**Background**
A maker of construction kits wants a motorised building-kit car for a set that teaches children of eight and over about electricity. The child builds the car, lays its whole circuit by hand and drives it across the floor. The maker is a plastics toy factory. Its presses take no piece longer than 120 mm, and it has no line for circuit boards.

**Goals**
- Runs straight at 0.25 to 0.5 m/s on a smooth, level floor; no steering.
- The child can see every link of the circuit, switch the car on and off, and reverse it by rewiring.
- The drive can be seen at work, but fingers, hair and fluff can't reach it.
- The child needs no tools. No single plug-in joint takes more than 60 N to close or to part.
- The pieces serve in other models too.

**Constraints**
- 50,000 cars a year.
- Factory cost of 8 euros without cells, with tooling spread over three years.
- Built size at most 270 mm long and 80 mm wide; at most 250 g with cells.
- Ground clearance of at least 5 mm.
- 3 V from AA cells (IEC LR6, up to 14.5 x 50.5 mm); at most 1 W while driving.
- Fits the kit: 10 mm grid, 8 mm round holes, cross axles 7.6 mm across with 1.8 mm ribs, and module 1 gears that mesh at whole grid steps.
- Withstands a child's hand: 90 N down on the roof, and 0.3 N m of twist on the on-off control.
- IEC 62115 for electric toys: polarity is marked, a cell put in backwards makes no contact, and a blocked car cuts its own current.
- Indoor use, 5 to 40 °C.

The designer's answer:

### What the floor and the child ask for

I budget 200 g, so the car weighs 2 N. With about 0.6 of that on the driven axle and friction of 0.3 under hard wheels of 31 mm radius, they slip at 0.6 × 2 × 0.3 × 0.031 = 0.011 N m. I design for 0.012 N m. The hand is the hard load: 90 N on the roof is 45 times the car's weight.

### Fitting cells, cab and motor into 270 x 80 mm

| Choice | Taken | Rejected, and why |
|---|---|---|
| Cells | two single holders, 80 mm long, side by side | In line they add 80 mm: 237 + 80 = 317 mm. A two-cell box hides the series link that the child should lay. |
| Motor | 130 size, lengthwise | Across, it needs 25 + 9 (shaft) + 3 (tags) = 37 mm; the gearbox is 27.3 mm wide inside. A cab one grid step wider makes the car 80 mm wide, with 0.3 mm left for wires. |
| Rear wheels | 60 teeth, 62 mm | The lower tail connector reaches 21 mm below the axle, so 42 mm wheels leave no clearance. |
| Front wheels | 40 teeth, 42 mm | A level car needs 22 mm wheels, which leave 4.8 mm under the split pins. |
| Chassis | 100 x 50 mm frame, with rods and cab pegged on | One long tray exceeds the 120 mm presses and serves no other model. |

The wheels are kit gears as well: (40 + 60) / 2 = 50 mm, five grid steps. The front axle lies 20 mm below the rear one and its wheels are 10 mm smaller in radius, so the car stands 3.6° nose up. I accept that.

Two 50 x 50 mm frames, 30 mm apart, form the cab. The roof rod lies straight above the rear axle, so a push on this rod runs down the frames' rear legs to the wheels and spares the chassis.

### From 4,800 rpm to a child's pace

Wheels of 62 mm at 0.4 m/s turn at 123 rpm, which asks for about 39 : 1. A 10-tooth pinion turns the corner into a 30-tooth crown gear; further 10-tooth pinions drive 32 and 42 teeth: 3 × 3.2 × 4.2 = 40.3.

| At the rear axle | Needed | Given |
|---|---|---|
| Torque | 0.012 N m at slip | 0.04 N m peak, an estimate for this motor size |
| Speed | 77 to 154 rpm | 119 rpm idle |

Stalled windings could give 0.1 N m. On the last gear's 10.5 mm pitch radius that is 9.5 N. Over 3 mm of module 0.5 tooth with a form factor of 0.3, the stress is 9.5 / (3 × 0.5 × 0.3) = 21 MPa, under the 60 and 40 MPa or so at which acetal and moist nylon yield.

The axle runs in plain bores of the gearbox shells. If these alone carried the roof load, 45 N at each wheel on a 14.9 mm lever would give 670 N mm, and 670 / 18.1 mm³ = 37 MPa in the cross. In fact the frames' holes touch the axle sooner and shorten the lever. Acetal yields at about 60 MPa.

Translucent shells show the gears and keep fingers and fluff out. A bought gear motor would hide them, and would still need an adapter to the cross axle.

Between frames and wheels the axle's ends would turn in the open, where hair could wind on. So a hub guard sits on each cab frame: a cup whose rim reaches 3.3 mm into the wheel's hollow back, 0.5 mm clear of the hub and 0.7 mm short of the web. It has one moulded peg, at about 33 N; two would take 66 N. Two lips beside the frame's leg keep it from turning.

### A circuit laid by hand

Six identical connectors slide on hooked rails onto the holders and the tail. In each, a bronze leaf presses with about 2.5 N and clicks into a window of the contact. Three free leads are in plain sight: a red link between the cells, a black lead to the switch and a red feed to the tail. A fourth runs from the switch to the tail's lower socket. Led straight back, it would be partly hidden by the cab, so it comes up through the gap in the roof beside the switch and follows the inner side of the red feed. Tail cap and tail cover are translucent, as black ones would hide the motor's wires. Swapping the two tail connectors reverses the car.

At slip the motor draws 0.15 + 0.95 × 0.012 / 0.1 = 0.26 A. Each holder has a resettable fuse: 0.3 A hold, 0.6 A trip, 0.6 ohm. Stalled, the current is 3 V / (2.7 + 1.2 + 0.4 ohm) = 0.7 A, and the fuses trip; with used cells at 2.4 V it is 0.56 A, too little to be sure of that. The fuses are soldered between two contacts, so no circuit board is needed.

At the plus end, two cheeks stop the cell's can and let only its pip through to the tongue. A reversed cell's flat end stops 0.3 mm short of it.

### A knob that survives twisting

The knob turns 90° between stops. At 0.3 N m, the stop block 5.9 mm from the axis takes 51 N, or 4.5 MPa of shear at its 3.8 x 3 mm root. The rotor's 5.4 x 3 mm blade sees about 26 MPa. The case's two pegs, 20 mm apart, see 15 N of pull.

### Thirty-one moulds, shared left and right

The cost aim rules out handed pieces, except in the gearbox, whose two shells differ inside. Cab frames, axle rods, holders, hub guards and wheels are each one piece used on both sides, and red and black connectors share a mould. That still leaves 31 moulds, whose cost is spread over 150,000 cars.

| Pieces | Material | Process, and what it asks |
|---|---|---|
| Frames, rods, nose, hub guards | ABS | Moulded; 0.6° draft, cored out to save mass |
| Pegs, split pins, axles, wheels | acetal | Moulded; springs and slides well |
| Four gears | acetal and nylon in turn | Moulded; unlike plastics run together |
| Gearbox shells | translucent ABS | Moulded; slides form the pegs' rings |
| Holders, connectors, switch case, lid and knob, tail | ABS, translucent for the tail | Moulded; closed parts have ridges for ultrasonic welds |
| Switch rotor | acetal | Moulded with splits |
| Contacts, connector leaves | phosphor bronze, 0.3 mm, nickelled | Stamped and bent |
| Switch strips, wiper | brass, 0.4 mm, nickelled | Stamped |
| Switch spring | stainless steel | Coiled |

Bought: motor, capacitor, two fuses, two cells, two 2 mm gear pins, three 2.2 x 9.5 mm screws and stranded wire.

### Who assembles what

The factory solders the leads, welds holders, connectors, switch and tail, and screws the gearbox together. The child pegs the rods under the chassis, builds the cab round motor unit and switch, and adds the nose, hub guards, wheels and holders. The fourth lead's connector, 8 mm thick, goes up through the roof's 10 mm gap. The connectors come last. Cells change by unhooking a lid. The gearbox opens with three screws; welded units are replaced whole.

### Check against the brief

| Target | Verdict |
|---|---|
| 0.25 to 0.5 m/s | 0.39 m/s idle; estimated 0.28 near wheel slip; speed and straight running to be tested |
| Visible circuit, switching, reversing | Switching and reversing: met. Every link in sight: met for the four leads, whose ends under the switch show from the front. Fuses and switch strips are hidden: missed, until holder bodies and switch case are translucent too. The motor's wires lie behind translucent ABS, which may cost more; a sample must show that the thin wires can be made out through it |
| Drive visible and closed | Met for the gears. At the axle's ends the hub guards leave running gaps of 0.5 and 0.7 mm, which have to be tested with hair |
| No tools; 60 N per joint | No tools: met. Single pegs go in at an estimated 45 N but may need 72 N to part: missed at the tight end. Holders, switch and motor unit have pegs in pairs, about 33 N each. The holders, five-hole rods and cab must be rocked in one peg at a time, and so must the switch, before the roof's rods stand at its ends; the motor unit can't be, as its axle runs through the same frame, and takes 2 × 33 = 66 N, or 66 + 45 = 111 N at the far frame, which meets the roof rod's peg as well: missed. Loose and moulded pegs need springier walls, until the tightest joint, pairs and this trio included, stays below 60 N; slimmer shanks might not hold, as they grip by under 0.1 mm. Tests must show that the switch's pegs still hold their 15 N. Forces at wheels, connectors, split pins and nose disc have yet to be worked out |
| Reuse; kit sizes | Met: 10 mm grid, 8 mm holes, 7.6 x 1.8 mm crosses; module 1 wheels mesh at 50 mm |
| 50,000 a year | Moulding and stamping suit it; press and assembly hours aren't worked out yet |
| 8 euros | Not costed; shared moulds, the plain motor and the lack of a board serve it; quotes must settle it before release |
| 120 mm presses | Met; the longest piece is the chassis frame, 100 mm |
| 270 x 80 mm | Met: 237 mm, and 72 mm over the roof lead |
| 250 g | Budget 200 g, pieces estimated at 219 g; to be weighed |
| 5 mm clearance | Met: 7 mm, under the lower tail connector |
| 3 V, 1 W | Met: 3 × 0.26 = 0.8 W at wheel slip |
| 90 N on the roof | To be tested; 37 MPa in the axle if the shells alone carry a central push, and more if the hand leans to one side. A push on the roof's front rod puts 28 N × 105 mm = 2.9 N m on the cab's joint to the chassis, about 300 N on each of its two pegs: missed; it needs pegs at a second height |
| 0.3 N m on the control | To be tested; blade 26 MPa |
| IEC 62115 | Marks and reversed cell: met. Cut-off with used cells: not assured. Fuse action and heating: to be tested |
| 5 to 40 °C | To be tested |

The fuses hold only 0.04 A above the current at wheel slip, so a warm room could trip them early. The car needs a motor that draws less when driving and more when blocked. The front wheels' teeth pass the connectors by about 0.9 mm, and by less when the play is taken up. The front axle has one flange, so the child sets the far wheel by eye. Hard wheels slip early, which limits climbing but also protects the motor.

The model that follows still has the stiffer pegs. They hold up its release, because the brief allows no joint more than 60 N. So do the cab's joint to the chassis, the cut-off, and the hidden fuses and switch strips.

design.py (build123d, millimetres) builds the pieces and their assembly, and ends with product, the parts list, where each made piece names the folder of its shop programs. Its other words: bodies: what moves as one, the first standing still; joins: how the copies of a body hold; joints: a tree, each at 0 in the pose drawn; holds_by: the pair that keeps a setting, or hand, or load; stops: copies that meet at the end of a range; couples: gears, screws, belts and cables; followers: pushed along until they touch; rolls: how it runs on the floor; springs: their two ends; cables: drawn only; order: each copy with the way it comes from, and how far; show: about six seconds of the product at work; along: threaded on before the wire is fixed; yearly: how many are made in a year; spec: the ratings, loads, sizes and flows of such a product; drives: what moves each axis. Part 1 of 3:

FILE: design.py
"""Motorised building-kit car: two AA holders, a knob switch and a geared motor on a peg-and-hole chassis.

Chassis coordinates: x to the tail from the cab's front face, y to the far side, z up from the axle rods' underside.
"""

import math

from build123d import *


# ---- The kit's standard faces
GRID = 10
HALF = GRID / 2
DRAFT = 0.6
HOLE = 8
SLOPE = math.tan(math.radians(DRAFT))
HOLE_CHAMFER, HOLE_LAND = 0.35, 2.4  # at this depth a hole has its size
RING_AT, RING_GROOVE = 3.8, 8.11  # from this depth it widens for the ring of a peg, unless a slide forms it
BLIND_HOLE, ROD_HOLE = 8.2, 9.6  # depths of the holes in the ends of frames and rods
PEG, PEG_RING = HOLE + 0.08, HOLE + 0.2  # a peg grips by its shank, and by the sprung ring on its slit end
FIXED_PEG, FIXED_SLIT = HOLE + 0.05, 4.6  # shank and slit's depth of a peg that is moulded on a wall
PEG_BORE = 5.4
PEG_LENGTH = 4.8
PEG_LEAD = 0.4
PEG_RAMP, PEG_SLIT = 15, 4.2  # the ring's lead-in angle, and the depth of a loose peg's slits
STUB_LENGTH = 5.3  # the plain pegs of frames, rods and the nose disc
STUB_SIDE = (8.3, 0.25)  # diameter, off centre: two arcs relieve a stub, so that it grips by two lands and its tube gives between them
COLLAR = 8.6  # lies in the chamfers of two holes
SLIT = (1.2, 3.6)  # wide, and deep in a split pin's head
PIN_LENGTH, PIN_HEAD, PIN_HEAD_HIGH, PIN_BORE = 21.2, 8.7, 0.6, 6.2
PIN_SHANK = HOLE - 0.08  # it slides in its holes, and holds between head and barb
PIN_SLIT = (2.4, 11)  # wide, deep: it parts the tip into two legs
PIN_BARB, PIN_BARB_AT, PIN_RAMP = 8.6, 20.05, 20  # across the legs, below the head, lead-in angle: it springs out in the last hole's chamfer
NOOK = (3.0, 2.0, 3.85)  # three-cornered core-outs between holes: base, apex and base from the row's middle
NOOK_DEEP, NOOK_SHALLOW = 3.9, 1.4
BLIND_EYE, BLIND_TUBE = (7.5, 1.9), 9.9  # across, deep: round core-outs in the sides of the cab's front, down to the tubes round its holes
ROD_PLATE, ROD_WEB, ROD_TUBE, ROD_BOSS = 1.2, 1.2, 9.96, 10.8
CROSS, CROSS_RIB = 7.6, 1.8  # the kit's cross axle
CROSS_PLAY, CROSS_GRIP, CROSS_LEAD = 0.1, 0.1, 0.3  # a wheel's bore has play, and grips only by a neck on the four sprung fingers of its hub
CROSS_NECK = (0.6, 1.2, 1.8)  # from the hub's end: where the neck begins, ends and has run out
WELD_RIDGE = (0.5, 0.3)  # wide, high: the energy director of an ultrasonic weld
WELD_FILM = WELD_RIDGE[1] / 2  # the gap that its melt fills

# ---- Layout
CHASSIS_CELLS, CAB_CELLS = (10, 5), (5, 5)
RAIL_Y = 2 * GRID
CHASSIS_AT = (-60, 0, 15)
CAB_X, CAB_Z = 25, 35
SILL_Z, ROOF_Z = CAB_Z - 2 * GRID, CAB_Z + 2 * GRID
AXLE_ROD_X = -95
NOSE_X = -105
FRONT_AXLE, REAR_AXLE = (-115, 5), (45, 25)  # x, z
HOLDER_X, HOLDER_Z = -55, 20
SWITCH_AT = (20, -5, 50)

# ---- Wheels and axles
WHEEL_MODULE = 1
FRONT_TEETH, REAR_TEETH = 40, 60
FRONT_RADIUS, REAR_RADIUS = (WHEEL_MODULE * (teeth / 2 + 1) for teeth in (FRONT_TEETH, REAR_TEETH))
WHEEL_Y, WHEEL_WIDE, FRONT_HUB_PROUD, REAR_HUB_PROUD = 27.6, 7.4, 2.35, 1.6
TREAD = 3.2  # the straight part of the teeth
TREAD_ROOT = 3.1  # tooth depth where the bevel begins
FACE_TIP, FACE_ROOT = 2.6, 5.3  # the teeth on the outer face, inward from the tip circle
FACE_TOOTH = (1.1, 1.0, 0.7)  # their width at root, middle and tip
RIM_INSIDE, RIM_OUTSIDE = 3.7, 7.5  # the rim's bore on each face, inward from the tip circle
SOCKET = 10
FRONT_WEB, FRONT_RIBS, FRONT_COUNTERBORE = (2.9, 4.3), 8, 3.9
FRONT_FINGER_ROOT, FRONT_HUB_FLATS = 1.4, 8.6
FRONT_BACK = 0.8  # the inner face stands back, so that the teeth pass the connectors' rails with the hub against its rod
REAR_WEB, REAR_STEP, REAR_DOME, REAR_WEB_THICK, REAR_HUB = 2.4, 4.2, 5.4, 1.4, 13
REAR_SOCKETS, REAR_SOCKET_RADIUS = (0, 45, 135, 225, 315), 20
REAR_SLOT, REAR_POCKET_WALL, REAR_NOTCH = 10.6, 0.9, 5
REAR_FINGER_ROOT, REAR_POCKET_FLOOR = 2, -0.4
FLUTES, FLUTE = 12, 0.9
GUARD_BORE, GUARD, GUARD_HIGH = 14, 16.4, 5.9  # the cup round a rear hub, whose rim stands in the wheel's hollow back
GUARD_FLOOR, GUARD_PLAY = 1.2, 0.1
FRONT_AXLE_LENGTH, REAR_AXLE_LENGTH = 70, 65
AXLE_FLANGE, AXLE_STOP, COLLAR_THICK = 7.8, 5.4, 1.2
AXLE_LEAD = (0.6, 25)  # long, angle: the ribs taper at each end

# ---- Nose
TONGUE, TONGUE_LONG, BRACKET_HALF = 1.5, 4.6, 5.1
BRACKET_RIB, BRACKET_POCKETS = 1.2, (((-13.8, -6.3), 3.7, 3.2), ((-7, -4.7), 2.8, 0.55))  # stepped core-outs beside a rib: along x, out to y, deep
DISC, DISC_THICK, DISC_WALL = 26, 5.5, 1.5
DISC_BOSS, DISC_BOSS_HIGH = 13.4, 3
DISC_EYE, DISC_PRICK, DISC_PRICK_AT = 3.8, 2.2, 3.1

# ---- The slide joint of holders, connectors and tail cap: hooked rails in lipped channels
RAIL_IN, RAIL_OUT, RAIL_HOOK = 5.25, 6.45, 7.4
RAIL_NECK, RAIL_HIGH, RAIL_LEAD = 1.3, 2.5, 0.3
LIP_EDGE, LIP_THICK = RAIL_OUT - 0.03, RAIL_NECK - 0.08
CHANNEL_OUT, CHANNEL_DEEP = 7.65, 2.6
JOINT_LONG, JOINT_GAP = 20, 0.05
JOINT_LAND = 2.6  # the middle of the joint grips, and has no draft
JOINT_WAIST = (JOINT_LONG + JOINT_LAND) / 2
STRIP, BEND = 0.3, 0.6  # contact strip and its inside bend radius
FINGER, SOCKET_STRIP = 2.6, 4.3  # widths of the sprung fingers, and of the strips that a connector's leaf runs on
CREST_Z = JOINT_LONG / 2
CLICK = (3, 1.2)  # wide, long: a window in those strips, which the leaf's crest drops into
SOLDER_HOLE = 0.9

# ---- Cell holder (IEC LR6: to 14.5 across, 49.2 to 50.5 long)
HOLDER_LONG, HOLDER_WIDE, HOLDER_WALL = 80, 20, 1.2
HOLDER_END, HOLDER_SIDE = HOLDER_LONG / 2, HOLDER_WIDE / 2
HOLDER_INNER = HOLDER_SIDE - HOLDER_WALL
CELL_D, CELL_LONG, CELL_PIP, CELL_Z, CELL_ROOM = 14.3, 50.3, (5.1, 1.2), 12, 14.65
BAY_END, BAY_NARROW, BAY_WIDE, BAY_STEP = 27, 7.42, 8.8, 21.3
BAY_RIB_X, BAY_RIB = 3.4, 1.3
PLUS_STOP, MINUS_STOP, STOP_HALF = 23.65, 25.95, 4.3  # cheeks beside each tongue stop the can, and at plus admit only the pip
NICHE_END, NICHE_HALF, NICHE_TOP, NICHE_WALL = 29, 3.25, 17.1, 1  # the tongue springs back into it
ROOM_END, KEEPER_Y = {1: 36.3, -1: 38.1}, (4.2, 5.2)  # the rooms at the plus and minus end, whose keepers hold the side fingers' feet down
HOLDER_SOCKET_X, HOLDER_SOCKET_DEEP, HOLDER_KEY = 35, 6, 4.6
GROOVE, GROOVE_DEEP = (22.5, 25.3), 1.45
SCOOP_X, SCOOP_Z, CHEEK_Z = (15.5, 20.3), 17, 20.7
LATCH_X, LATCH_Z, LATCH_ROUND = (10, 14.3), 12, 1.5
WINDOW_X, WINDOW_Z = (33.1, 36.3), (6.2, 9.6)
PEEP_X, PEEP_Z = (33.4, 35.9), (1.4, 3.5)
NAIL_NOTCH = (28.4, 5, 18.3)  # to x, half width, down to z
BASE_THICK, BASE_SIDE = 1.3, 8.65
BASE_PEG_X, BASE_CRADLES, BASE_CRADLE_HIGH = 20, (-17, 0, 17), 6.5
BASE_TAB_BACK, BASE_TAB = 6.95, ((8.62, 4.3), (8.42, 6.5), (8.22, 9.85))  # the lid's legs stand on stepped tabs: each step's face and top
SIGN, SIGN_X = (5, 1, 0.3), 8.5  # the polarity marks that IEC 62115 asks for
STUD, STUD_HOLE = 1.2, 1.3
CONTACT_Z = BASE_THICK + STRIP / 2
TERMINAL_X = sum(WINDOW_X) / 2
FOOT_HALF, FOOT_EAR = 4.3, 1.1  # a contact's foot, and its metal round a stud
STUD_Y, TONGUE_STUD_X, TERMINAL_STUD_X = FOOT_HALF - FOOT_EAR, 30.75, 33.7
CELL_TONGUE = 5.6
CELL_PATH = [(TONGUE_STUD_X, CONTACT_Z), (26.5, CONTACT_Z), (24, CELL_Z), (26.2, 14.3)]  # free; cells press it 0.65 to 1.8, with 1.3 to 3.6 N
TONGUE_PRESSED = {1: 3, -1: 6}  # degrees by which the plus and the minus tongue sit back from there
END_PATH = [(TERMINAL_X, CONTACT_Z), (39.6, CONTACT_Z), (40.05, 11.7), (39.8, 13.6)]  # arched 0.2 out of the end face
END_GROOVE = (39.35, 13.9)  # its floor and its top
SIDE_PATH = [(0, CONTACT_Z), (7.4, CONTACT_Z), (7.4, 5.1), (10.5, 7.9), (8.25, 9.95)]  # its crest stands 0.15 out of the side, and its tip clears the wall
SIDE_BEND, SIDE_GROOVE = 0.9, (9.05, 10.4)  # these bends lie along the strip's grain; the crest rides up a groove of the wall: its floor and its top
FUSE, FUSE_X = (4.5, 3.2, 0.8), 32.4  # 1812 chip
LID_TOP, LID_LEDGE, LID_FLAT, LID_CROWN, LID_SIDE, LID_SKIRT = 1.15, -0.2, 3.2, 6.3, 8.7, 7.5
LID_UNDER = (-0.1, -1.5)  # under the crown and under the ledges
LID_TABS = ((-27.7, 4.6), (28.6, 3.6))  # to x, half width
LID_SKIRT_X, LID_SKIRT_LOW = 19.6, -3.4
LID_WINDOW, LID_NECK, LID_ROUND = 8.6, 6.6, 1
LID_NICK = (11.7, 13.4, -2.8)
LID_HOOK, LID_HOOK_HIGH = 9.12, 2  # the hooks have 45 degree ramps, and let go to a fingernail
LID_LEG = (7.6, 7.63, 7.78)  # a leg's inner face at root, hook and tip: sprung in, it clears the largest cell
LID_PANEL = (-7.5, 15.5, 0.15)
LID_RIB_X = 16.5

# ---- Connector
PLUG_THICK, PLUG_SIDE, PLUG_HEAD, PLUG_HEAD_LONG = 4.8, 8.9, 9.7, 5
PLUG_KEY = 4.05
PLUG_TOE = 0.8  # the foot's two corners beside the rails are chamfered, clear of the front wheels' teeth
PLUG_FLOOR, PLUG_POCKET, PLUG_POCKET_SPAN = 1.25, 2.4, (3, 17.8)
CAP_THICK, CAP_SIDE, CAP_SPAN = 1.1, 2.9, (1.2, 17.8)
PLUG_WINDOW = (3, 4.6)
PLUG_SLOT = (1.3, 5, 0.8)
PLUG_EYE_Z, CAP_DIMPLE_Z, CAP_PANEL_Z = 14, 4.5, 15.6
LEAD, LEAD_HOLE, THIN_LEAD = 1.5, 1.7, 1
GRIP, GRIP_Z = (1.4, 0.9), (15.9, 17.7)  # teeth of floor and cap bite the lead's jacket: the gap at their roots and tips
LEAF_X = (PLUG_FLOOR + STRIP / 2, PLUG_THICK - CAP_THICK - STRIP / 2 - 0.02)
LEAF_OUT, LEAF_BUMP, LEAF_BACK, LEAF_LOW = 0.85, 2.1, 0.75, 3.2  # a crest's corner, the length of its ramp, and the share of it that leads back in
LEAF_LEGS = [[(x, LEAF_LOW), (x, CREST_Z - LEAF_BUMP), (crest, CREST_Z), (crest + LEAF_BACK * (x - crest), CREST_Z + LEAF_BACK * LEAF_BUMP)]
             for x, crest in zip(LEAF_X, (-LEAF_OUT, PLUG_THICK + LEAF_OUT))]
LEAF_PATH = LEAF_LEGS[0][::-1] + LEAF_LEGS[1]  # a hairpin whose crests stand 0.65 out of the faces, and press with 2.5 N
LEAF_FRAME, LEAF_SLOT, LEAF_SLOT_Z, LEAF_TAG_Z = (4.4, 15.8), 0.35, (5.4, 13.2), 14.7  # two arms run past one leg to a solder tag, which doesn't flex

# ---- Switch
CASE_END, CASE_SIDE, CASE_WALL, CASE_FLOOR, CASE_SEAM = 19.9, 9.95, 1.5, 1.8, -10
CASE_INNER = CASE_SIDE - CASE_WALL
CASE_PEG_X = (-5, 15)
CASE_LID, CASE_RIM, CASE_PLAY, CASE_FLARE = 1.4, 0.9, 0.06, 5  # the lid lies on a ledge all round, in a recess that flares by this angle
CASE_SEAT = GRID - CASE_LID
POST, POST_LEAD = 4.9, 0.4  # it centres wiper, spring and rotor until the lid is on
TRACK, TRACK_STRIP, TRACK_X, TRACK_WIDE = 6.2, 0.4, (-2.2, 16.6), 3.4
TRACK_STUDS, TRACK_LEAD_X = (8.5, 12), 15
PIP, PIP_HIGH, PIP_SINK = 0.8, 0.8, 0.25  # the wiper's pips click into greased dimples of the strips (on) or of the floor (off)
DIMPLE_RAMP, DIMPLE_FOOT = 30, 0.7  # the angle that a pip climbs, and the width of the dimple at its bottom
DIMPLE = round(PIP + 2 * PIP_SINK / math.tan(math.radians(DIMPLE_RAMP)), 2)
CLEAT, CLEAT_GAP, CLEAT_AT = (4, 2, 6.5), 1, 7  # a jaw: long, thick, high
SWITCH_LEADS = ((1, 180), (-1, 90))  # each strip's side, and the way that its lead takes under the floor
ROTOR_DISC, ROTOR_THICK, ROTOR_JOURNAL, ROTOR_PIVOT = 15.6, 1.5, 6.4, (2, 3.2)
SKIRT_WALL, SKIRT_GAP, SKIRT_LEAD = 1.2, 0.15, 0.4  # two notches in the rotor's skirt drive the wiper by the ends of its arms
ROTOR_BLADE, ROTOR_BLADE_HIGH = (5.4, 3), 2.8
BLADE_GRIP, BLADE_BEAD, BLADE_BEAD_Z = 0.02, 0.06, 1.9  # on each flat; the bead snaps into a groove of the knob
ROTOR_Z = CASE_SEAT - 0.02 - ROTOR_THICK  # the spring lifts it against the lid
STOP_X, STOP_WIDE, SWITCH_TURN = (4, 7.8), 3, 90
WIPER, WIPER_LONG, WIPER_WIDE, WIPER_HUB, WIPER_BORE = 0.4, 16, 4.2, 8, POST + 0.2
WIPER_ROUND = (0.6, 1.5)  # the corners of arms and hub
WIPER_Z, WIPER_LIFT = CASE_FLOOR + PIP_HIGH - PIP_SINK, 0.6
SPRING, SPRING_WIRE, SPRING_COILS, SPRING_FREE = 6.6, 0.6, 2.5, 5.4  # it presses with 2.2 N, and the click takes about 20 mN m
SPRING_FITTED = round(ROTOR_Z - WIPER_Z - WIPER, 2)
KNOB, KNOB_HIGH, KNOB_WALL, KNOB_GAP = (20, 8.5), 3.6, 1.3, 0.25
ROTOR_NECK = GRID + KNOB_GAP - ROTOR_Z
FIN, FIN_HIGH, FIN_THICK = 18.4, 6.7, (3.6, 2.6)
NUB, NUB_HIGH, NUB_AT, KNOB_NOTCH_X = 2.4, 1.9, (7.9, -3.3), 5.6

# ---- Motor unit, about the rear axle: x to the tail, y up, z to the near side
MODULE, SHIFT, BACKLASH = 0.5, 0.3, 0.05
PINION_TEETH, CROWN_TEETH, MIDDLE_TEETH, OUTPUT_TEETH = 10, 30, 32, 42
RATIO = CROWN_TEETH * MIDDLE_TEETH * OUTPUT_TEETH / PINION_TEETH**3
CROWN_X = 13.5
OUTPUT_SPAN, MIDDLE_SPAN = (MODULE * (PINION_TEETH + teeth) / 2 for teeth in (OUTPUT_TEETH, MIDDLE_TEETH))
MIDDLE_ANGLE = math.degrees(math.acos((OUTPUT_SPAN**2 + CROWN_X**2 - MIDDLE_SPAN**2) / (2 * OUTPUT_SPAN * CROWN_X)))
MIDDLE_AT = (OUTPUT_SPAN * math.cos(math.radians(MIDDLE_ANGLE)), OUTPUT_SPAN * math.sin(math.radians(MIDDLE_ANGLE)))
OUTPUT_Z = (-13.5, -11.1, -8.1)  # hub, teeth
MIDDLE_Z = (-11.3, -7.4, -5.3)  # pinion, wheel
CROWN_Z = (-7.6, -4.5, -3.25, -2.2, 2)  # pinion, disc, teeth, hub
CROWN_RING = (7.15, 8.2)
OUTPUT_HUB, OUTPUT_GRIP, CROWN_HUB = 10.6, 0.03, 4.2
BOSS_NOSE, BOSS_NOSE_Z = 3.7, -1  # the middle gear's near boss narrows beside the crown gear
GEAR_PIN, GEAR_PIN_LONG, GEAR_PIN_Z, GEAR_BORE = 2, 20, -13.8, 2.12
END_FLOAT, THRUST_GAP = 0.15, 0.05  # the mesh pushes the crown gear against its far boss
PINION_X, PINION_LONG = CROWN_X + 6.3, 3.2
MOTOR_X = CROWN_X + 11.6
MOTOR_D, MOTOR_FLATS, MOTOR_LONG, MOTOR_CAP, MOTOR_TABS = 20.1, 15.1, 25, 5, 3  # size 130
MOTOR_SHAFT, MOTOR_SHAFT_LONG, MOTOR_BOSS, MOTOR_BOSS_HIGH, MOTOR_TAB_AT = 2, 9, 6.1, 1.6, 6.6
MOTOR_RPM = 4800
SHELL_HALF, SHELL_WALL, SHELL_CORNER = 14.95, 1.3, 5
SHELL_FRONT, SHELL_REAR, SHELL_LOW, SHELL_CHIN, SHELL_BROW, SHELL_TOP, SHELL_DECK, SHELL_HUMP = -17, 37.6, -17.5, -5, 15.5, 20, 11, 26
SHELL_HEEL = 34  # behind it the shells step in for the lower socket
SHELL_PROFILE = [  # x, y, corner radius
    (SHELL_FRONT, SHELL_CHIN, 2), (0, SHELL_LOW, 5), (SHELL_HEEL, SHELL_LOW, SHELL_CORNER), (SHELL_HEEL, -SHELL_DECK, 1), (SHELL_REAR, -SHELL_DECK, 2), (SHELL_REAR, SHELL_DECK, 2),
    (SHELL_HUMP, SHELL_DECK, 1), (SHELL_HUMP, SHELL_TOP, SHELL_CORNER), (3, SHELL_TOP, 5), (-1.5, SHELL_BROW, 2), (SHELL_FRONT, SHELL_BROW, SHELL_CORNER)]
SCREWS = [(SHELL_FRONT + SHELL_CORNER, SHELL_BROW - SHELL_CORNER), (SHELL_HUMP - SHELL_CORNER, SHELL_TOP - SHELL_CORNER), (SHELL_HEEL - SHELL_CORNER, SHELL_LOW + SHELL_CORNER)]
SCREW, SCREW_LONG, SCREW_HEAD, SCREW_SEAT, SCREW_PILOT, SCREW_SPIGOT = 2.2, 9.5, (4.2, 1.8), 1.4, 1.84, 0.8
SCREW_BOSS, SCREW_TOWER, PIN_BOSS = 4.4, 8.2, (4.2, 4.8)
AXLE_BORE, AXLE_COLLAR = CROSS + 0.12, 9
CRADLE_X = 27.5

# ---- Tail cap, on the motor's axis, with a socket for each of its poles
TAIL_X = 89.6
TAIL_FROM, TAIL_TO, TAIL_WALL, TAIL_ROUND, TAIL_CROWN = -10, 10.2, 1.35, 5.5, 150
TAIL_LUG = (1.5, 10, 12.8)  # long, high, out to
TAIL_POSTS, TAIL_PLATE, TAIL_PLATE_HALF = (2.6, 5.6), (11.6, 15.5), 9.6
TAIL_SEAM, TAIL_COVER, TAIL_PIN, TAIL_PIN_AT = -10.3, 1.2, (1.5, 2.5), (-3.9, 9.9)  # the far side is open for the motor and its wires, and a cover closes it
TAIL_NOOK, TAIL_NOOK_END = (5.8, 4.4), 7.4  # behind the motor's shoulder: half heights at each end of the room for its tags, and its radius at the back
TAIL_STOP = (1.2, 14)  # a wall across the sockets' near ends: thick, up to
TAIL_CLIP, TAIL_TAG = (-4, 10.1, 6.6), (3.2, 30)  # a contact's tip, back and heel; its solder tag: long, bent down by


# ---- Sketches and features that the pieces share

def level(z):
    return Plane.XY.offset(z)


def facing(normal, at=(0, 0, 0), across=None):
    return Plane(at, x_dir=across, z_dir=normal)


def outline(plane, points):
    """A polygon; a point's third number rounds that corner."""
    with BuildSketch(plane) as sketch:
        Polygon(*(point[:2] for point in points), align=None)
        for x, y, radius in (point for point in points if len(point) == 3):
            fillet(sketch.vertices().sort_by_distance((x, y, 0))[0], radius)
    return sketch.sketch


def patch(plane, xs, ys, radius=0):
    return outline(plane, [(x, y, radius) if radius else (x, y) for x, y in ((xs[0], ys[0]), (xs[1], ys[0]), (xs[1], ys[1]), (xs[0], ys[1]))])


def discs(plane, diameter, centres=((0, 0),)):
    with BuildSketch(plane) as sketch:
        with Locations(*centres):
            Circle(diameter / 2)
    return sketch.sketch


def about(half):
    return -half, half


def polar(radius, angle):
    return radius * math.cos(angle), radius * math.sin(angle)


def on(side, span):
    return sorted(side * value for value in span)


def drafted(sketch, height, angle=DRAFT):
    """The sketch drawn out along its normal (back, if the height is negative), with walls that lean in as they go."""
    solids = []
    for face in sketch.faces():
        way = face.normal_at() * math.copysign(1, height)
        prism = Solid.extrude(face, way * abs(height))
        walls = [wall for wall in prism.faces() if abs(wall.normal_at().dot(way)) < 0.01]
        solids.append(prism.draft(walls, Plane(face.center(), z_dir=way), angle) if angle else prism)
    return solids


def waisted(sketch, below, above, angle=DRAFT, land=0):
    """The sketch drawn out both ways from the mould's parting; a land below the parting stays straight."""
    lower = sketch.moved(Location(sketch.faces()[0].normal_at() * -land))
    return drafted(sketch, above, angle) + drafted(lower, land - below, angle) + (drafted(lower, land, 0) if land else [])


def turned(plane, profile):
    """A profile of (radius, height) turned about the plane's normal."""
    with BuildPart() as body:
        revolve(outline(Plane.XZ, profile), Axis.Z)
    return plane * body.part.solid()


def hole_mouth(grooved):
    """Radius and depth of a hole from its face down."""
    r, c = HOLE / 2, HOLE_CHAMFER
    return [(0, 0), (r + c, 0), (r + (HOLE_LAND - c) * SLOPE, c), (r, HOLE_LAND)] + ([(r, RING_AT - 0.3), (RING_GROOVE / 2, RING_AT)] if grooved else [])


def through_hole(plane, grooved=True):
    mouth = hole_mouth(grooved)
    return turned(plane, [(r, HALF - depth) for r, depth in mouth] + [(r, depth - HALF) for r, depth in mouth[::-1]])


def blind_hole(plane, deep=BLIND_HOLE):
    """Sunk into a face that looks along the plane's normal."""
    return turned(plane, [(r, -depth) for r, depth in hole_mouth(False)] + [(HOLE / 2, -HALF), (HOLE / 2 - (deep - HALF) * SLOPE, -deep), (0, -deep)])


def socket(plane, deep):
    """A spare hole that is drafted all the way down."""
    r, c = HOLE / 2, HOLE_CHAMFER
    return turned(plane, [(0, 0), (r + c, 0), (r, -c), (r - deep * SLOPE, -deep), (0, -deep)])


def peg_tip(shank):
    ring = PEG_RING / 2
    return [(shank / 2, RING_AT), (ring, RING_AT + 0.25), (ring, PEG_LENGTH - PEG_LEAD), (ring - PEG_LEAD * math.tan(math.radians(PEG_RAMP)), PEG_LENGTH)]


def add_peg(plane):
    """A hollow peg that stands on the plane, slit and ringed."""
    r = FIXED_PEG / 2
    add(turned(plane, [(0, -0.3), (r + (HOLE_LAND + 0.3) * SLOPE, -0.3), (r, HOLE_LAND), *peg_tip(FIXED_PEG), (0, PEG_LENGTH)]))
    add(drafted(discs(plane.offset(PEG_LENGTH), PEG_BORE), -PEG_LENGTH), mode=Mode.SUBTRACT)
    add(drafted(patch(plane.offset(PEG_LENGTH), about(SLIT[0] / 2), about(COLLAR / 2)), -FIXED_SLIT), mode=Mode.SUBTRACT)


def add_stub(plane):
    """A hollow peg without a slit; its lands lie along the plane's x."""
    side, shift = STUB_SIDE
    with BuildPart() as stub:
        for across, y, mode in ((PEG, 0, Mode.ADD), (side, shift, Mode.INTERSECT), (side, -shift, Mode.INTERSECT)):
            r = across / 2
            profile = [(0, -0.3), (r + (HOLE_LAND + 0.3) * SLOPE, -0.3), (r, HOLE_LAND), (r, STUB_LENGTH - PEG_LEAD), (r - PEG_LEAD, STUB_LENGTH), (0, STUB_LENGTH)]
            add(turned(plane.shift_origin(plane.from_local_coords((0, y))), profile), mode=mode)
    add(stub.part)
    add(drafted(discs(plane.offset(STUB_LENGTH), PEG_BORE), -STUB_LENGTH), mode=Mode.SUBTRACT)


def nooks(plane, places):
    """Two triangles at each place (x, y, angle) where two holes of a row meet."""
    base, near, far = NOOK
    with BuildSketch(plane) as sketch:
        with Locations(*(Location((x, y), angle + turn) for x, y, angle in places for turn in (0, 180))):
            Polygon((0, near), (base / 2, far), (-base / 2, far), align=None)
    return sketch.sketch


def core_nooks(places, deep=NOOK_DEEP):
    add([core for side in (1, -1) for core in drafted(nooks(level(side * HALF), places), -side * deep)], mode=Mode.SUBTRACT)


def row(cells):
    return [(k - (cells - 1) / 2) * GRID for k in range(cells)]


def cross(plane, across, rib):
    with BuildSketch(plane) as sketch:
        Rectangle(across, rib)
        Rectangle(rib, across)
    return sketch.sketch


def hub_bore(proud, long):
    """A wheel's cross bore from the end of its hub: a flared mouth, the neck, then play."""
    neck, free = (CROSS_RIB - CROSS_GRIP) / 2, (CROSS_RIB + CROSS_PLAY) / 2
    side = [(half, z - proud) for half, z in zip((free + CROSS_LEAD, neck, neck, free, free), (0, *CROSS_NECK, long))]
    slot = outline(Plane.XZ.offset(-(CROSS + CROSS_PLAY) / 2), side + [(-x, z) for x, z in side[::-1]])
    return [core for turn in (0, 90) for core in drafted(Rot(0, 0, turn) * slot, CROSS + CROSS_PLAY, 0)]


def hub_slits(proud, root, reach):
    """The bore's slots run on outward, and part the hub into four fingers."""
    with BuildSketch(level(-proud)) as slits:
        add(cross(Plane.XY, reach, CROSS_RIB + CROSS_PLAY))
        Rectangle(CROSS - 0.4, CROSS - 0.4, mode=Mode.SUBTRACT)
    return drafted(slits.sketch, proud + root, 0)


def strip(plane, path, wide, thick=STRIP, bend=BEND):
    """A strip bent along a centre line that lies in the plane, as wide to either side of it."""
    with BuildPart() as formed:
        with BuildSketch(plane) as section:
            with BuildLine():
                FilletPolyline(*path, radius=bend + thick / 2)
            trace(line_width=thick)
        extrude(section.sketch, wide / 2, both=True)
    return formed.part


def weld_ridges(plane, paths):
    """Energy directors along paths in the plane, as they are moulded."""
    half, high = WELD_RIDGE[0] / 2, WELD_RIDGE[1]
    runs = [(plane.from_local_coords(a), plane.from_local_coords(b)) for path in paths for a, b in zip(path, path[1:])]
    return [ridge for a, b in runs for ridge in drafted(outline(facing(b - a, a, plane.z_dir.cross(b - a)), [(-half, 0), (half, 0), (0, high)]), (b - a).length, 0)]


def both_sides(half):
    """A whole outline from its half at +y."""
    return half + [(x, -y, *radius) for x, y, *radius in half[::-1]]


def round_about(xs, ys):
    return [(xs[0], ys[0]), (xs[1], ys[0]), (xs[1], ys[1]), (xs[0], ys[1]), (xs[0], ys[0])]


def both_ways(path):
    return [(-u, v) for u, v in path[:0:-1]] + path[1:]


# ---- Frames, rods and pegs

def add_frame(cells, plain):
    """A frame with a hole in each cell but the plain ones."""
    xs, ys = row(cells[0]), row(cells[1])
    with BuildSketch() as ring:
        Rectangle(cells[0] * GRID, cells[1] * GRID)
        Rectangle((cells[0] - 2) * GRID, (cells[1] - 2) * GRID, mode=Mode.SUBTRACT)
    add(waisted(ring.sketch, HALF, HALF))
    with Locations(*((x, y) for x in xs for y in ys if (x in (xs[0], xs[-1]) or y in (ys[0], ys[-1])) and (x, y) not in plain)):
        add(through_hole(Plane.XY), mode=Mode.SUBTRACT)


def make_chassis_frame():
    xs, ys = (row(cells) for cells in CHASSIS_CELLS)
    with BuildPart() as frame:
        add_frame(CHASSIS_CELLS, [(xs[-1], y) for y in about(RAIL_Y)])
        core_nooks([(x + HALF, y, 0) for x in xs[:-1] for y in about(RAIL_Y)] + [(xs[0], y + HALF, 90) for y in ys[:-1]] + [(xs[-1], y + HALF, 90) for y in ys[1:-2]])
        add([blind_hole(facing((1, 0, 0), (xs[-1] + HALF, y, 0))) for y in about(RAIL_Y)], mode=Mode.SUBTRACT)  # for the sill's pegs
    return frame.part


def cab_front_holes():
    return [blind_hole(facing((-1, 0, 0), (-CAB_CELLS[0] * HALF, y, 0))) for y in row(CAB_CELLS[1])]


def make_cab_frame():
    edge = row(CAB_CELLS[0])[-1]
    with BuildPart() as frame:
        add_frame(CAB_CELLS, [(-edge, y) for y in row(CAB_CELLS[1])])
        core_nooks([(x, y, 0) for x in row(4) for y in about(edge)] + [(edge, y, 90) for y in row(4)])
        core_nooks([(-edge, y, 90) for y in row(4)], NOOK_SHALLOW)
        for side in (1, -1):
            add(drafted(discs(level(side * HALF), BLIND_EYE[0], [(-edge, y) for y in row(3)]), -side * BLIND_EYE[1]), mode=Mode.SUBTRACT)
        extrude(discs(Plane.YZ.offset(-edge), BLIND_TUBE, [(y, 0) for y in row(3)]), HOLE / 2, both=True)
        add(cab_front_holes(), mode=Mode.SUBTRACT)
        for y in about(edge):
            add_stub(facing((1, 0, 0), (edge + HALF, y, 0), (0, 0, 1)))
    return frame.part


def make_five_hole_rod():
    with BuildPart() as rod:
        add(waisted(patch(Plane.XY, about(5 * HALF), about(HALF)), HALF, HALF))
        with GridLocations(GRID, GRID, 5, 1):
            add(through_hole(Plane.XY), mode=Mode.SUBTRACT)
        core_nooks([(x, 0, 0) for x in row(4)])
    return rod.part


def add_open_rod(cells, side_holes, upright_holes, ends):
    """A rod whose sides are cored out round its tubes: holes along z, holes along y, and holes in its ends."""
    end = cells * HALF
    add(waisted(patch(Plane.XY, about(end), about(HALF)), HALF, HALF))
    for side in (1, -1):
        with BuildSketch(level(side * HALF)) as pockets:
            add(patch(Plane.XY, (min(side_holes, default=ROD_PLATE - end), end - ROD_PLATE), about(HALF - ROD_PLATE)))
            for x in side_holes:
                add(discs(Plane.XY, ROD_BOSS, [(x, 0)]), mode=Mode.SUBTRACT)
        add(drafted(pockets.sketch, -side * (HALF - ROD_WEB / 2)), mode=Mode.SUBTRACT)
    for x in upright_holes:
        extrude(discs(Plane.XZ, ROD_TUBE, [(x, 0)]), HALF - ROD_PLATE / 2, both=True)
    for way in ends:
        extrude(discs(facing((way, 0, 0), (way * (end - ROD_PLATE / 2), 0, 0)), ROD_TUBE - 0.02), 0.2 - GRID)
    add([through_hole(facing((0, 0, 1), (x, 0, 0))) for x in side_holes] + [through_hole(facing((0, 1, 0), (x, 0, 0)), grooved=False) for x in upright_holes]
        + [blind_hole(facing((way, 0, 0), (way * end, 0, 0)), ROD_HOLE) for way in ends], mode=Mode.SUBTRACT)


def make_axle_rod():
    with BuildPart() as rod:
        add_open_rod(5, row(5)[:3:2], about(GRID), [1])
        add_stub(facing((-1, 0, 0), (-5 * HALF, 0, 0), (0, 0, 1)))
    return rod.part


def make_roof_rod():
    with BuildPart() as rod:
        add_open_rod(3, [], [0], [-1, 1])
    return rod.part


def make_peg():
    half = [(PEG_BORE / 2, PEG_LENGTH), *peg_tip(PEG)[::-1], (PEG / 2, (COLLAR - PEG) / 2)]
    with BuildPart() as peg:
        revolve(outline(Plane.XZ, [(PEG_BORE / 2 - 0.06, 0), *half, (COLLAR / 2, 0), *((x, -z) for x, z in half[::-1])]), Axis.Z)
        for side in (1, -1):
            add(drafted(patch(level(side * PEG_LENGTH), about(SLIT[0] / 2), about(COLLAR)), -side * PEG_SLIT), mode=Mode.SUBTRACT)
    return peg.part


def make_split_pin():
    r, bore, proud = PIN_SHANK / 2, PIN_BORE / 2, (PIN_BARB - PIN_SHANK) / 2
    tip = r - (PIN_LENGTH - PIN_BARB_AT) * math.tan(math.radians(PIN_RAMP))
    with BuildPart() as pin:
        add(turned(Plane.YZ, [(0, PIN_HEAD_HIGH), (PIN_HEAD / 2, PIN_HEAD_HIGH), (PIN_HEAD / 2, 0), (r, r - PIN_HEAD / 2), (r, -PIN_BARB_AT), (tip, -PIN_LENGTH), (0, -PIN_LENGTH)]))
        for y in about(proud):  # closed up, the barbs lie within the shank's circle
            add(turned(facing((1, 0, 0), (0, y, 0), (0, 1, 0)), [(0, 2 * proud - PIN_BARB_AT), (r - 2 * proud, 2 * proud - PIN_BARB_AT), (r, -PIN_BARB_AT), (tip, -PIN_LENGTH), (0, -PIN_LENGTH)]))
        add(turned(Plane.YZ, [(0, PIN_HEAD_HIGH), (bore, PIN_HEAD_HIGH), (bore - 0.42, -GRID), (bore - 0.3, -PIN_LENGTH), (0, -PIN_LENGTH)]), mode=Mode.SUBTRACT)
        extrude(patch(Plane.XY, (PIN_HEAD_HIGH - SLIT[1], PIN_HEAD_HIGH), about(SLIT[0] / 2)), PIN_HEAD, both=True, mode=Mode.SUBTRACT)
        extrude(patch(Plane.XY, (-PIN_LENGTH - 2, PIN_SLIT[1] - PIN_LENGTH), about(PIN_SLIT[0] / 2), 1), PIN_HEAD, both=True, mode=Mode.SUBTRACT)
    return pin.part


# ---- Nose

def make_nose_bracket():
    with BuildPart() as bracket:
        add(drafted(patch(Plane.XY, (-3 * HALF, TONGUE_LONG), about(BRACKET_HALF), 0.6), TONGUE))
        fillet(bracket.edges().group_by(Axis.Z)[-1], 0.4)
        add(drafted(patch(Plane.XY, (-3 * HALF, -HALF), about(BRACKET_HALF), 0.6), -GRID))
        for xs, out, deep in BRACKET_POCKETS:
            add([core for side in (1, -1) for core in drafted(patch(level(TONGUE), xs, on(side, (BRACKET_RIB / 2, out))), -deep)], mode=Mode.SUBTRACT)
        extrude(discs(Plane.YZ.offset(-GRID), BLIND_TUBE, [(0, -HALF)]), HOLE / 2, both=True)
        add(blind_hole(facing((-1, 0, 0), (-3 * HALF, 0, -HALF))), mode=Mode.SUBTRACT)
        add_peg(facing((0, 0, -1)))
    return bracket.part


def make_nose_disc():
    eyes = [(0, y) for y in about(GRID)]
    with BuildPart() as disc:
        add(drafted(discs(Plane.XY, DISC), DISC_THICK))
        fillet(disc.edges().group_by(Axis.Z)[-1], 0.3)
        add(drafted(discs(level(DISC_THICK), DISC_BOSS), DISC_BOSS_HIGH))
        with BuildSketch() as hollow:
            Circle(DISC / 2 - DISC_WALL)
            Circle(DISC_BOSS / 2 - 0.3, mode=Mode.SUBTRACT)
            with Locations(*eyes):
                Circle(PEG / 2 + 0.3, mode=Mode.SUBTRACT)
        add(drafted(hollow.sketch, DISC_THICK - DISC_WALL), mode=Mode.SUBTRACT)
        for x, y in eyes:
            add_stub(facing((0, 0, -1), (x, y, 0), (0, y, 0)))
        top = DISC_THICK + DISC_BOSS_HIGH
        add(drafted(discs(level(DISC_THICK), DISC_EYE, eyes), -DISC_THICK - 0.1), mode=Mode.SUBTRACT)
        add(drafted(discs(level(top), DISC_PRICK, [(x, y) for x in about(DISC_PRICK_AT) for y in about(DISC_PRICK_AT)]), DISC_WALL - top), mode=Mode.SUBTRACT)
        add(drafted(cross(level(top), CROSS + 0.6, CROSS_RIB + 0.15), -top), mode=Mode.SUBTRACT)
    return disc.part


# ---- Gear teeth

def tooth_half(radius, teeth, module, shift=0, backlash=BACKLASH):
    """Half the angle that a 20 degree involute tooth fills at this radius."""
    pressure = math.radians(20)
    pitch = module * teeth / 2
    rolled = math.acos(min(1, pitch * math.cos(pressure) / radius))
    thick = module * (math.pi / 2 + 2 * shift * math.tan(pressure)) - backlash
    return thick / (2 * pitch) + math.tan(pressure) - pressure - math.tan(rolled) + rolled


def toothed(plane, teeth, flank):
    """A ring of teeth, the first along x. flank: (radius, half angle) at root, middle and tip, after a foot where the tooth has one."""
    with BuildSketch(plane) as sketch:
        with BuildLine():
            for k in range(teeth):
                middle = math.tau * k / teeth
                rise, fall = ([polar(radius, middle + side * half) for radius, half in flank] for side in (-1, 1))
                for points in (rise, fall):
                    ThreePointArc(*points[-3:])
                    if len(points) > 3:
                        Line(*points[:2])
                Line(rise[-1], fall[-1])
                Line(fall[0], polar(flank[0][0], middle + math.tau / teeth - flank[0][1]))
        make_face()
    return sketch.sketch


def spur(plane, teeth):
    """Pinions are shifted out, and the wheels that they drive as far in."""
    shift = SHIFT if teeth == PINION_TEETH else -SHIFT
    pitch = MODULE * teeth / 2
    root, base, tip = pitch + MODULE * (shift - 1.25), pitch * math.cos(math.radians(20)), pitch + MODULE * (shift + (0.9 if shift > 0 else 1))
    radii = [root, base, (base + tip) / 2, tip] if base > root + 0.2 else [root, (root + tip) / 2, tip]
    return toothed(plane, teeth, [(radius, tooth_half(radius, teeth, MODULE, shift)) for radius in radii])


def crown_tooth(radius):
    """The section of a crown tooth at this radius: a rack on which the pinion rolls there."""
    rolling = radius * PINION_TEETH / CROWN_TEETH
    slope = math.tan(math.acos(MODULE * PINION_TEETH / 2 * math.cos(math.radians(20)) / rolling))
    half = rolling * (math.pi / PINION_TEETH - tooth_half(rolling, PINION_TEETH, MODULE, SHIFT)) - BACKLASH
    flank = [(half - (z + rolling) * slope, z - CROWN_Z[0]) for z in CROWN_Z[2:4]]
    return outline(Plane.YZ.offset(radius), flank + [(-y, z) for y, z in flank[::-1]])


# ---- Wheels and axles

def add_wheel_teeth(teeth, tip, back=0):
    """Straight teeth that run over a bevel onto the outer face."""
    def flank(depth):
        return [(radius, tooth_half(max(radius, tip - 2 * WHEEL_MODULE), teeth, WHEEL_MODULE, 0, 0.12)) for radius in (tip - depth, tip - WHEEL_MODULE, tip)]

    face = [(radius, wide / 2 / radius) for radius, wide in zip((tip - FACE_ROOT, tip - (FACE_ROOT + FACE_TIP) / 2, tip - FACE_TIP), FACE_TOOTH)]
    loft([toothed(level(z), teeth, points) for z, points in ((back, flank(2.25 * WHEEL_MODULE)), (TREAD, flank(TREAD_ROOT)), (WHEEL_WIDE, face))], ruled=True)


def make_front_wheel():
    inner, outer = FRONT_RADIUS - RIM_INSIDE, FRONT_RADIUS - RIM_OUTSIDE
    sockets = [polar(GRID, math.tau * k / 4) for k in range(4)]
    with BuildPart() as wheel:
        add_wheel_teeth(FRONT_TEETH, FRONT_RADIUS, FRONT_BACK)
        add(turned(Plane.XY, [(0, FRONT_BACK), (inner, FRONT_BACK), (inner - 0.9, FRONT_WEB[0]), (0, FRONT_WEB[0])]), mode=Mode.SUBTRACT)
        add(drafted(discs(level(WHEEL_WIDE), 2 * outer), FRONT_WEB[1] - WHEEL_WIDE), mode=Mode.SUBTRACT)
        with BuildSketch(level(FRONT_BACK)) as ribs:
            with PolarLocations(inner - 2.4, FRONT_RIBS, 180 / FRONT_RIBS):
                Rectangle(5.4, 1)
        extrude(ribs.sketch, FRONT_WEB[0] - FRONT_BACK)
        for centre, foot in [((0, 0), FRONT_FINGER_ROOT)] + [(centre, FRONT_BACK) for centre in sockets]:
            add(waisted(discs(level(FRONT_WEB[0]), SOCKET + 0.2, [centre]), FRONT_WEB[0] - foot, WHEEL_WIDE - FRONT_WEB[0]))
        with BuildSketch(level(FRONT_FINGER_ROOT)) as hub:  # its flats keep the fingers clear of the sockets
            Circle(SOCKET / 2)
            Rectangle(FRONT_HUB_FLATS, FRONT_HUB_FLATS, mode=Mode.INTERSECT)
        add(drafted(hub.sketch, -FRONT_FINGER_ROOT - FRONT_HUB_PROUD))
        extrude(discs(Plane.XY, HOLE, sockets), WHEEL_WIDE, mode=Mode.SUBTRACT)
        add(drafted(discs(level(WHEEL_WIDE), HOLE + 0.1), -FRONT_COUNTERBORE), mode=Mode.SUBTRACT)
        add(hub_bore(FRONT_HUB_PROUD, GRID) + hub_slits(FRONT_HUB_PROUD, FRONT_FINGER_ROOT, FRONT_HUB_FLATS + 0.4), mode=Mode.SUBTRACT)
    return wheel.part


def make_rear_wheel():
    inner, outer = REAR_RADIUS - RIM_INSIDE, REAR_RADIUS - RIM_OUTSIDE - 0.5
    hub, under = REAR_HUB / 2, REAR_WEB - REAR_WEB_THICK
    sockets = [polar(REAR_SOCKET_RADIUS, math.radians(angle)) for angle in REAR_SOCKETS]
    with BuildPart() as wheel:
        add_wheel_teeth(REAR_TEETH, REAR_RADIUS)
        with BuildSketch(Plane.XZ) as dishes:
            with BuildLine():  # the web rises to the hub in a low dome
                Polyline((outer - 2, REAR_WEB), (outer - 0.9, REAR_WEB), (outer - 0.8, REAR_STEP), (outer - 0.1, REAR_STEP),
                         (outer, WHEEL_WIDE), (0, WHEEL_WIDE), (0, REAR_DOME), (hub, REAR_DOME))
                TangentArc((hub, REAR_DOME), (outer - 2, REAR_WEB), tangent=(1, 0))
            make_face()
            with BuildLine():  # its hollow back and the groove under the rim
                Polyline((outer - 2, under), (outer + 0.7, under), (outer + 1.1, TREAD + 0.6), (inner - 1.3, TREAD + 0.6), (inner, 0), (hub - 0.05, 0), (hub, REAR_DOME - REAR_WEB_THICK))
                TangentArc((hub, REAR_DOME - REAR_WEB_THICK), (outer - 2, under), tangent=(1, 0))
            make_face()
        revolve(dishes.sketch, Axis.Z, mode=Mode.SUBTRACT)
        add(drafted(discs(Plane.XY, REAR_HUB - 0.1), -REAR_HUB_PROUD))
        add(waisted(discs(level(REAR_WEB), SOCKET + 0.2, sockets), REAR_WEB, WHEEL_WIDE - REAR_WEB))
        extrude(discs(Plane.XY, HOLE, sockets), WHEEL_WIDE, mode=Mode.SUBTRACT)
        with BuildSketch(level(WHEEL_WIDE)) as flutes:
            with Locations(sockets[0]), PolarLocations(HOLE / 2 - FLUTE / 4, FLUTES):
                Circle(FLUTE / 2)
        add(drafted(flutes.sketch, -WHEEL_WIDE), mode=Mode.SUBTRACT)
        add(drafted(discs(level(WHEEL_WIDE), REAR_NOTCH, [(0, outer - 1.4)]), REAR_STEP + 0.9 - WHEEL_WIDE), mode=Mode.SUBTRACT)
        with BuildSketch(level(REAR_DOME)) as pockets:
            Circle(REAR_SLOT / 2)
            add(cross(Plane.XY, 2 * REAR_SLOT, CROSS_RIB + 2 * REAR_POCKET_WALL), mode=Mode.SUBTRACT)
        add(drafted(pockets.sketch, REAR_POCKET_FLOOR - REAR_DOME), mode=Mode.SUBTRACT)
        extrude(cross(level(REAR_DOME), REAR_SLOT, CROSS_RIB + CROSS_PLAY), REAR_FINGER_ROOT - REAR_DOME, mode=Mode.SUBTRACT)
        add(hub_bore(REAR_HUB_PROUD, GRID) + hub_slits(REAR_HUB_PROUD, REAR_FINGER_ROOT, REAR_HUB + 0.4), mode=Mode.SUBTRACT)
    return wheel.part


def make_hub_guard():
    """Its origin lies on the cab frame's outer face, on the axle; x runs up the frame's leg."""
    with BuildPart() as guard:
        with BuildSketch() as rim:
            Circle(GUARD / 2)
            Circle(GUARD_BORE / 2, mode=Mode.SUBTRACT)
        add(drafted(rim.sketch, GUARD_HIGH))
        with BuildSketch() as tabs:  # they cover the frame's next holes
            with Locations((-GRID, 0), (GRID, 0)):
                Circle(HALF)
            Circle(GUARD_BORE / 2 + 0.3, mode=Mode.SUBTRACT)
        extrude(tabs.sketch, GUARD_FLOOR)
        with BuildSketch() as lips:  # the floor on either side of the leg, level with its face
            Circle(GUARD / 2)
            Rectangle(GRID - 2 * GUARD_PLAY, 2 * GRID, mode=Mode.INTERSECT)
            Rectangle(2 * GRID, GRID + 2 * GUARD_PLAY, mode=Mode.SUBTRACT)
        extrude(lips.sketch, -GUARD_FLOOR)
        add_peg(facing((0, 0, -1), (GRID, 0, 0), (0, 1, 0)))
    return guard.part


def add_axle(long):
    end, r, (lead, angle) = long / 2, CROSS / 2, AXLE_LEAD
    extrude(cross(Plane.YZ, 2 * CROSS, CROSS_RIB), end - lead, both=True)
    for side in (1, -1):
        add(drafted(cross(Plane.YZ.offset(side * (end - lead)), 2 * CROSS, CROSS_RIB), side * lead, angle))
    add(turned(Plane.YZ, [(0, -end), (r - 0.4, 0.1 - end), (r, lead - end), (r, end - lead), (r - 0.4, end - 0.1), (0, end)]), mode=Mode.INTERSECT)


def add_collar(start, across):
    add(turned(Plane.YZ.offset(start), [(0, -0.05), (across / 2, 0), (across / 2, COLLAR_THICK), (0, COLLAR_THICK + 0.05)]))


def make_front_axle():
    with BuildPart() as axle:
        add_axle(FRONT_AXLE_LENGTH)
        add_collar(WHEEL_Y + WHEEL_WIDE - FRONT_COUNTERBORE + 0.1, AXLE_FLANGE)
    return axle.part


def make_rear_axle():
    with BuildPart() as axle:
        add_axle(REAR_AXLE_LENGTH)
        add_collar(OUTPUT_Z[2] + 0.05, AXLE_FLANGE)  # the output gear's shoulder
        add_collar(SHELL_HALF - SHELL_WALL - END_FLOAT - COLLAR_THICK, AXLE_COLLAR)  # runs against the near shell
        for side in (1, -1):  # the wheels' hubs stop on these, clear of the frames
            add_collar(side * (WHEEL_Y - REAR_HUB_PROUD - 0.05 - COLLAR_THICK / 2) - COLLAR_THICK / 2, AXLE_STOP)
    return axle.part


# ---- The slide joint

def rails(plane):
    """Two hooked rails that stand toward -x on a face at x = 0."""
    rail = [(0.4, RAIL_IN), (-RAIL_HIGH, RAIL_IN), (-RAIL_HIGH, RAIL_HOOK), (-RAIL_NECK, RAIL_HOOK), (-RAIL_NECK, RAIL_OUT), (0.4, RAIL_OUT)]
    solids = []
    for side in (1, -1):
        upper, lower, land = waisted(outline(plane, [(x, side * y) for x, y in rail]), JOINT_WAIST, JOINT_LONG - JOINT_WAIST, land=JOINT_LAND)
        solids += [land, *(half.chamfer(RAIL_LEAD, None, half.faces().sort_by(Axis.Z)[end].edges()) for half, end in ((upper, -1), (lower, 0)))]
    return solids


def channels(plane, key):
    """Two lipped channels, either side of a key, in a face at x = 0 that looks toward +x."""
    channel = [(0.4, key), (-CHANNEL_DEEP, key), (-CHANNEL_DEEP, CHANNEL_OUT), (-LIP_THICK, CHANNEL_OUT), (-LIP_THICK, LIP_EDGE), (0.4, LIP_EDGE)]
    return [solid for side in (1, -1) for solid in waisted(outline(plane, [(x, side * y) for x, y in channel]), JOINT_WAIST, JOINT_LONG - JOINT_WAIST, -DRAFT, JOINT_LAND)]

# ---- Cell holder

def holder_room(end):
    """The outline of the room under an end block, round the niche and the keepers."""
    start, back, keeper, reach = BAY_END + HOLDER_WALL, NICHE_END + NICHE_WALL, TERMINAL_X - FINGER / 2, ROOM_END[end]
    side = [(back, STOP_HALF), (start, STOP_HALF), (start, HOLDER_INNER), (reach, HOLDER_INNER), (reach, KEEPER_Y[1]), (keeper, KEEPER_Y[1]), (keeper, KEEPER_Y[0]), (reach, KEEPER_Y[0])]
    return both_sides([(end * x, y) for x, y in side])


def cell_stops():
    """Blocks with a lead-in on top; the niches part each into two cheeks."""
    blocks = []
    for end, stop in ((1, PLUS_STOP), (-1, MINUS_STOP)):
        with BuildPart() as block:
            add(waisted(patch(level(JOINT_WAIST), on(end, (stop, BAY_END + 0.5)), about(STOP_HALF)), JOINT_WAIST, NICHE_TOP - JOINT_WAIST))
            extrude(outline(Plane.XZ, [(end * stop, CELL_Z), (end * (BAY_END + 0.1), NICHE_TOP), (end * stop, NICHE_TOP)]), GRID, both=True, mode=Mode.SUBTRACT)
        blocks.append(block.part)
    return blocks


def holder_rooms():
    cores = []
    for end in (1, -1):
        with BuildPart() as room:
            add(drafted(outline(Plane.XY, holder_room(end)), JOINT_LONG - HOLDER_WALL))
            add(drafted(discs(level(JOINT_LONG), SOCKET + 0.3, [(end * HOLDER_SOCKET_X, 0)]), -HOLDER_SOCKET_DEEP - HOLDER_WALL), mode=Mode.SUBTRACT)
            extrude(patch(level(NAIL_NOTCH[2] - HOLDER_WALL), (-NAIL_NOTCH[0] - 2, 0), about(HOLDER_SIDE)), GRID, mode=Mode.SUBTRACT)  # the floor of the nail notch
        cores.append(room.part)
        cores += drafted(patch(Plane.XY, on(end, (PLUS_STOP - 1, NICHE_END)), about(NICHE_HALF)), NICHE_TOP)
        cores += drafted(patch(Plane.XY, on(end, (END_GROOVE[0], HOLDER_END + 1)), about(SOCKET_STRIP / 2 + 0.35)), END_GROOVE[1])
        for side in (1, -1):
            cores += drafted(patch(Plane.XY, on(end, (WINDOW_X[0] + 0.05, WINDOW_X[1] - 0.05)), on(side, (BAY_NARROW, SIDE_GROOVE[0]))), SIDE_GROOVE[1])
    return cores


def holder_side_cuts(side):
    """All that is cut into one side: scoop, grooves, latch slots and contact windows."""
    face = Plane.XZ.offset(-side * HOLDER_SIDE)
    scoop = [(SCOOP_X[0], SCOOP_Z, 8), (SCOOP_X[1], CHEEK_Z), (SCOOP_X[1], CHEEK_Z + 1)]
    cuts = drafted(outline(face, scoop + [(-x, *rest) for x, *rest in scoop[::-1]]), side * (HOLDER_SIDE - BAY_NARROW + 0.2), 0)
    low, high = LATCH_X
    slot = [(low - 2 * LATCH_ROUND, -1), (high + 2 * LATCH_ROUND, -1), (high + 2 * LATCH_ROUND, 0), (high, 0, LATCH_ROUND), (high, LATCH_Z),
            (low, LATCH_Z), (low, 0, LATCH_ROUND), (low - 2 * LATCH_ROUND, 0)]
    for end in (1, -1):
        cuts += drafted(patch(face, on(end, GROOVE), (-1, CHEEK_Z + 1)), side * GROOVE_DEEP, 0)
        for sketch in (outline(face, [(end * x, *rest) for x, *rest in slot]), patch(face, on(end, WINDOW_X), WINDOW_Z), patch(face, on(end, PEEP_X), PEEP_Z)):
            cuts += drafted(sketch, side * (HOLDER_WALL + 0.25), 0)
    return cuts


def make_holder_body():
    rib = [(BAY_RIB_X - BAY_RIB / 2, BAY_WIDE), (BAY_RIB_X - BAY_RIB / 2, BAY_NARROW), (BAY_RIB_X + BAY_RIB / 2, BAY_NARROW), (BAY_RIB_X + BAY_RIB / 2, BAY_WIDE)]
    quarter = rib + [(BAY_STEP, BAY_WIDE), (BAY_STEP, BAY_NARROW), (BAY_END, BAY_NARROW)]
    half = quarter + [(x, -y) for x, y in quarter[::-1]]
    held = BASE_THICK + STRIP + 0.02
    with BuildPart() as body:
        add(waisted(patch(level(JOINT_WAIST), about(HOLDER_END), about(HOLDER_SIDE + 1)), JOINT_WAIST, JOINT_LONG - JOINT_WAIST))
        for side in (1, -1):
            extrude(patch(level(JOINT_LONG), about(GROOVE[0]), on(side, (BAY_WIDE, HOLDER_SIDE))), CHEEK_Z - JOINT_LONG)
        extrude(patch(Plane.XY, about(HOLDER_LONG), about(HOLDER_SIDE)), CHEEK_Z, mode=Mode.INTERSECT)
        add(waisted(outline(level(JOINT_WAIST), half + [(-x, y) for x, y in half[::-1]]), JOINT_WAIST, CHEEK_Z - JOINT_WAIST, -DRAFT), mode=Mode.SUBTRACT)
        add(cell_stops())
        add(holder_rooms(), mode=Mode.SUBTRACT)
        extrude(patch(Plane.XY, about(BAY_END + 2 * HOLDER_WALL), about(HOLDER_INNER - 0.05)), BASE_THICK + WELD_FILM, mode=Mode.SUBTRACT)  # seat of the base
        for end in (1, -1):
            add(socket(facing((0, 0, 1), (end * HOLDER_SOCKET_X, 0, JOINT_LONG)), HOLDER_SOCKET_DEEP), mode=Mode.SUBTRACT)
            for xs, half, high in (((BAY_END + HOLDER_WALL, ROOM_END[end]), KEEPER_Y[1] + 1, held), ((TERMINAL_X, HOLDER_END), SOCKET_STRIP / 2 + 0.2, held),
                                   ((END_GROOVE[0] - BEND, HOLDER_END), SOCKET_STRIP / 2 + 0.2, held + BEND)):  # ways for the contacts
                extrude(patch(Plane.XY, on(end, xs), about(half)), high, mode=Mode.SUBTRACT)
        extrude(patch(level(NAIL_NOTCH[2]), (-NAIL_NOTCH[0], 1 - BAY_END), about(NAIL_NOTCH[1])), GRID, mode=Mode.SUBTRACT)
        add(rails(facing((0, 0, 1), (-HOLDER_END, 0, JOINT_WAIST))))
        add(channels(facing((0, 0, 1), (HOLDER_END, 0, JOINT_WAIST)), HOLDER_KEY), mode=Mode.SUBTRACT)
        for side in (1, -1):
            add(holder_side_cuts(side), mode=Mode.SUBTRACT)
    return body.part


def studs_at(*xs):
    return [(x, y) for x in xs for y in about(STUD_Y)]


def make_holder_base():
    wall, cross_wall, top = (BAY_NARROW + BASE_SIDE) / 2, BAY_END + HOLDER_WALL / 2, level(BASE_THICK)
    seams = [[(BAY_STEP + 0.3, wall), (cross_wall, wall), (cross_wall, NICHE_HALF + 0.2)], [(BAY_RIB_X, BAY_NARROW + 0.2), (BAY_RIB_X, BASE_SIDE - 0.05)]]
    with BuildPart() as base:
        extrude(patch(Plane.XY, (0.1 - ROOM_END[-1], ROOM_END[1] - 0.1), about(BASE_SIDE)), BASE_THICK)
        extrude(patch(Plane.XY, about(END_GROOVE[0]), about(SOCKET_STRIP / 2)), BASE_THICK)
        for x in BASE_CRADLES:
            add(drafted(patch(top, (x - 0.6, x + 0.6), about(CELL_D / 2 - 1.5)), BASE_CRADLE_HIGH - BASE_THICK))
        extrude(discs(Plane.YZ, CELL_ROOM, [(0, CELL_Z + (CELL_ROOM - CELL_D) / 2 - 0.02)]), BAY_END, both=True, mode=Mode.SUBTRACT)
        extrude(cross(top.shift_origin((SIGN_X, 0, BASE_THICK)), *SIGN[:2]), SIGN[2])
        extrude(patch(top.shift_origin((-SIGN_X, 0, BASE_THICK)), about(SIGN[1] / 2), about(SIGN[0] / 2)), SIGN[2])
        for end in (1, -1):
            for side in (1, -1):
                for face, high in BASE_TAB:
                    add(drafted(patch(top, on(end, LATCH_X), on(side, (BASE_TAB_BACK, face))), high - BASE_THICK))
                add(drafted(patch(Plane.XY, on(end, (PEEP_X[0] - 0.1, PEEP_X[1] + 0.1)), on(side, (SIDE_PATH[1][0] + 0.4, SIDE_GROOVE[0] - 0.1))), PEEP_Z[1] + 0.3))
                add(weld_ridges(top, [[(end * x, side * y) for x, y in seam] for seam in seams]))
            extrude(discs(top, STUD, studs_at(end * TONGUE_STUD_X, end * TERMINAL_STUD_X)), 1)
            add_peg(facing((0, 0, -1), (end * BASE_PEG_X, 0, 0)))
    return base.part
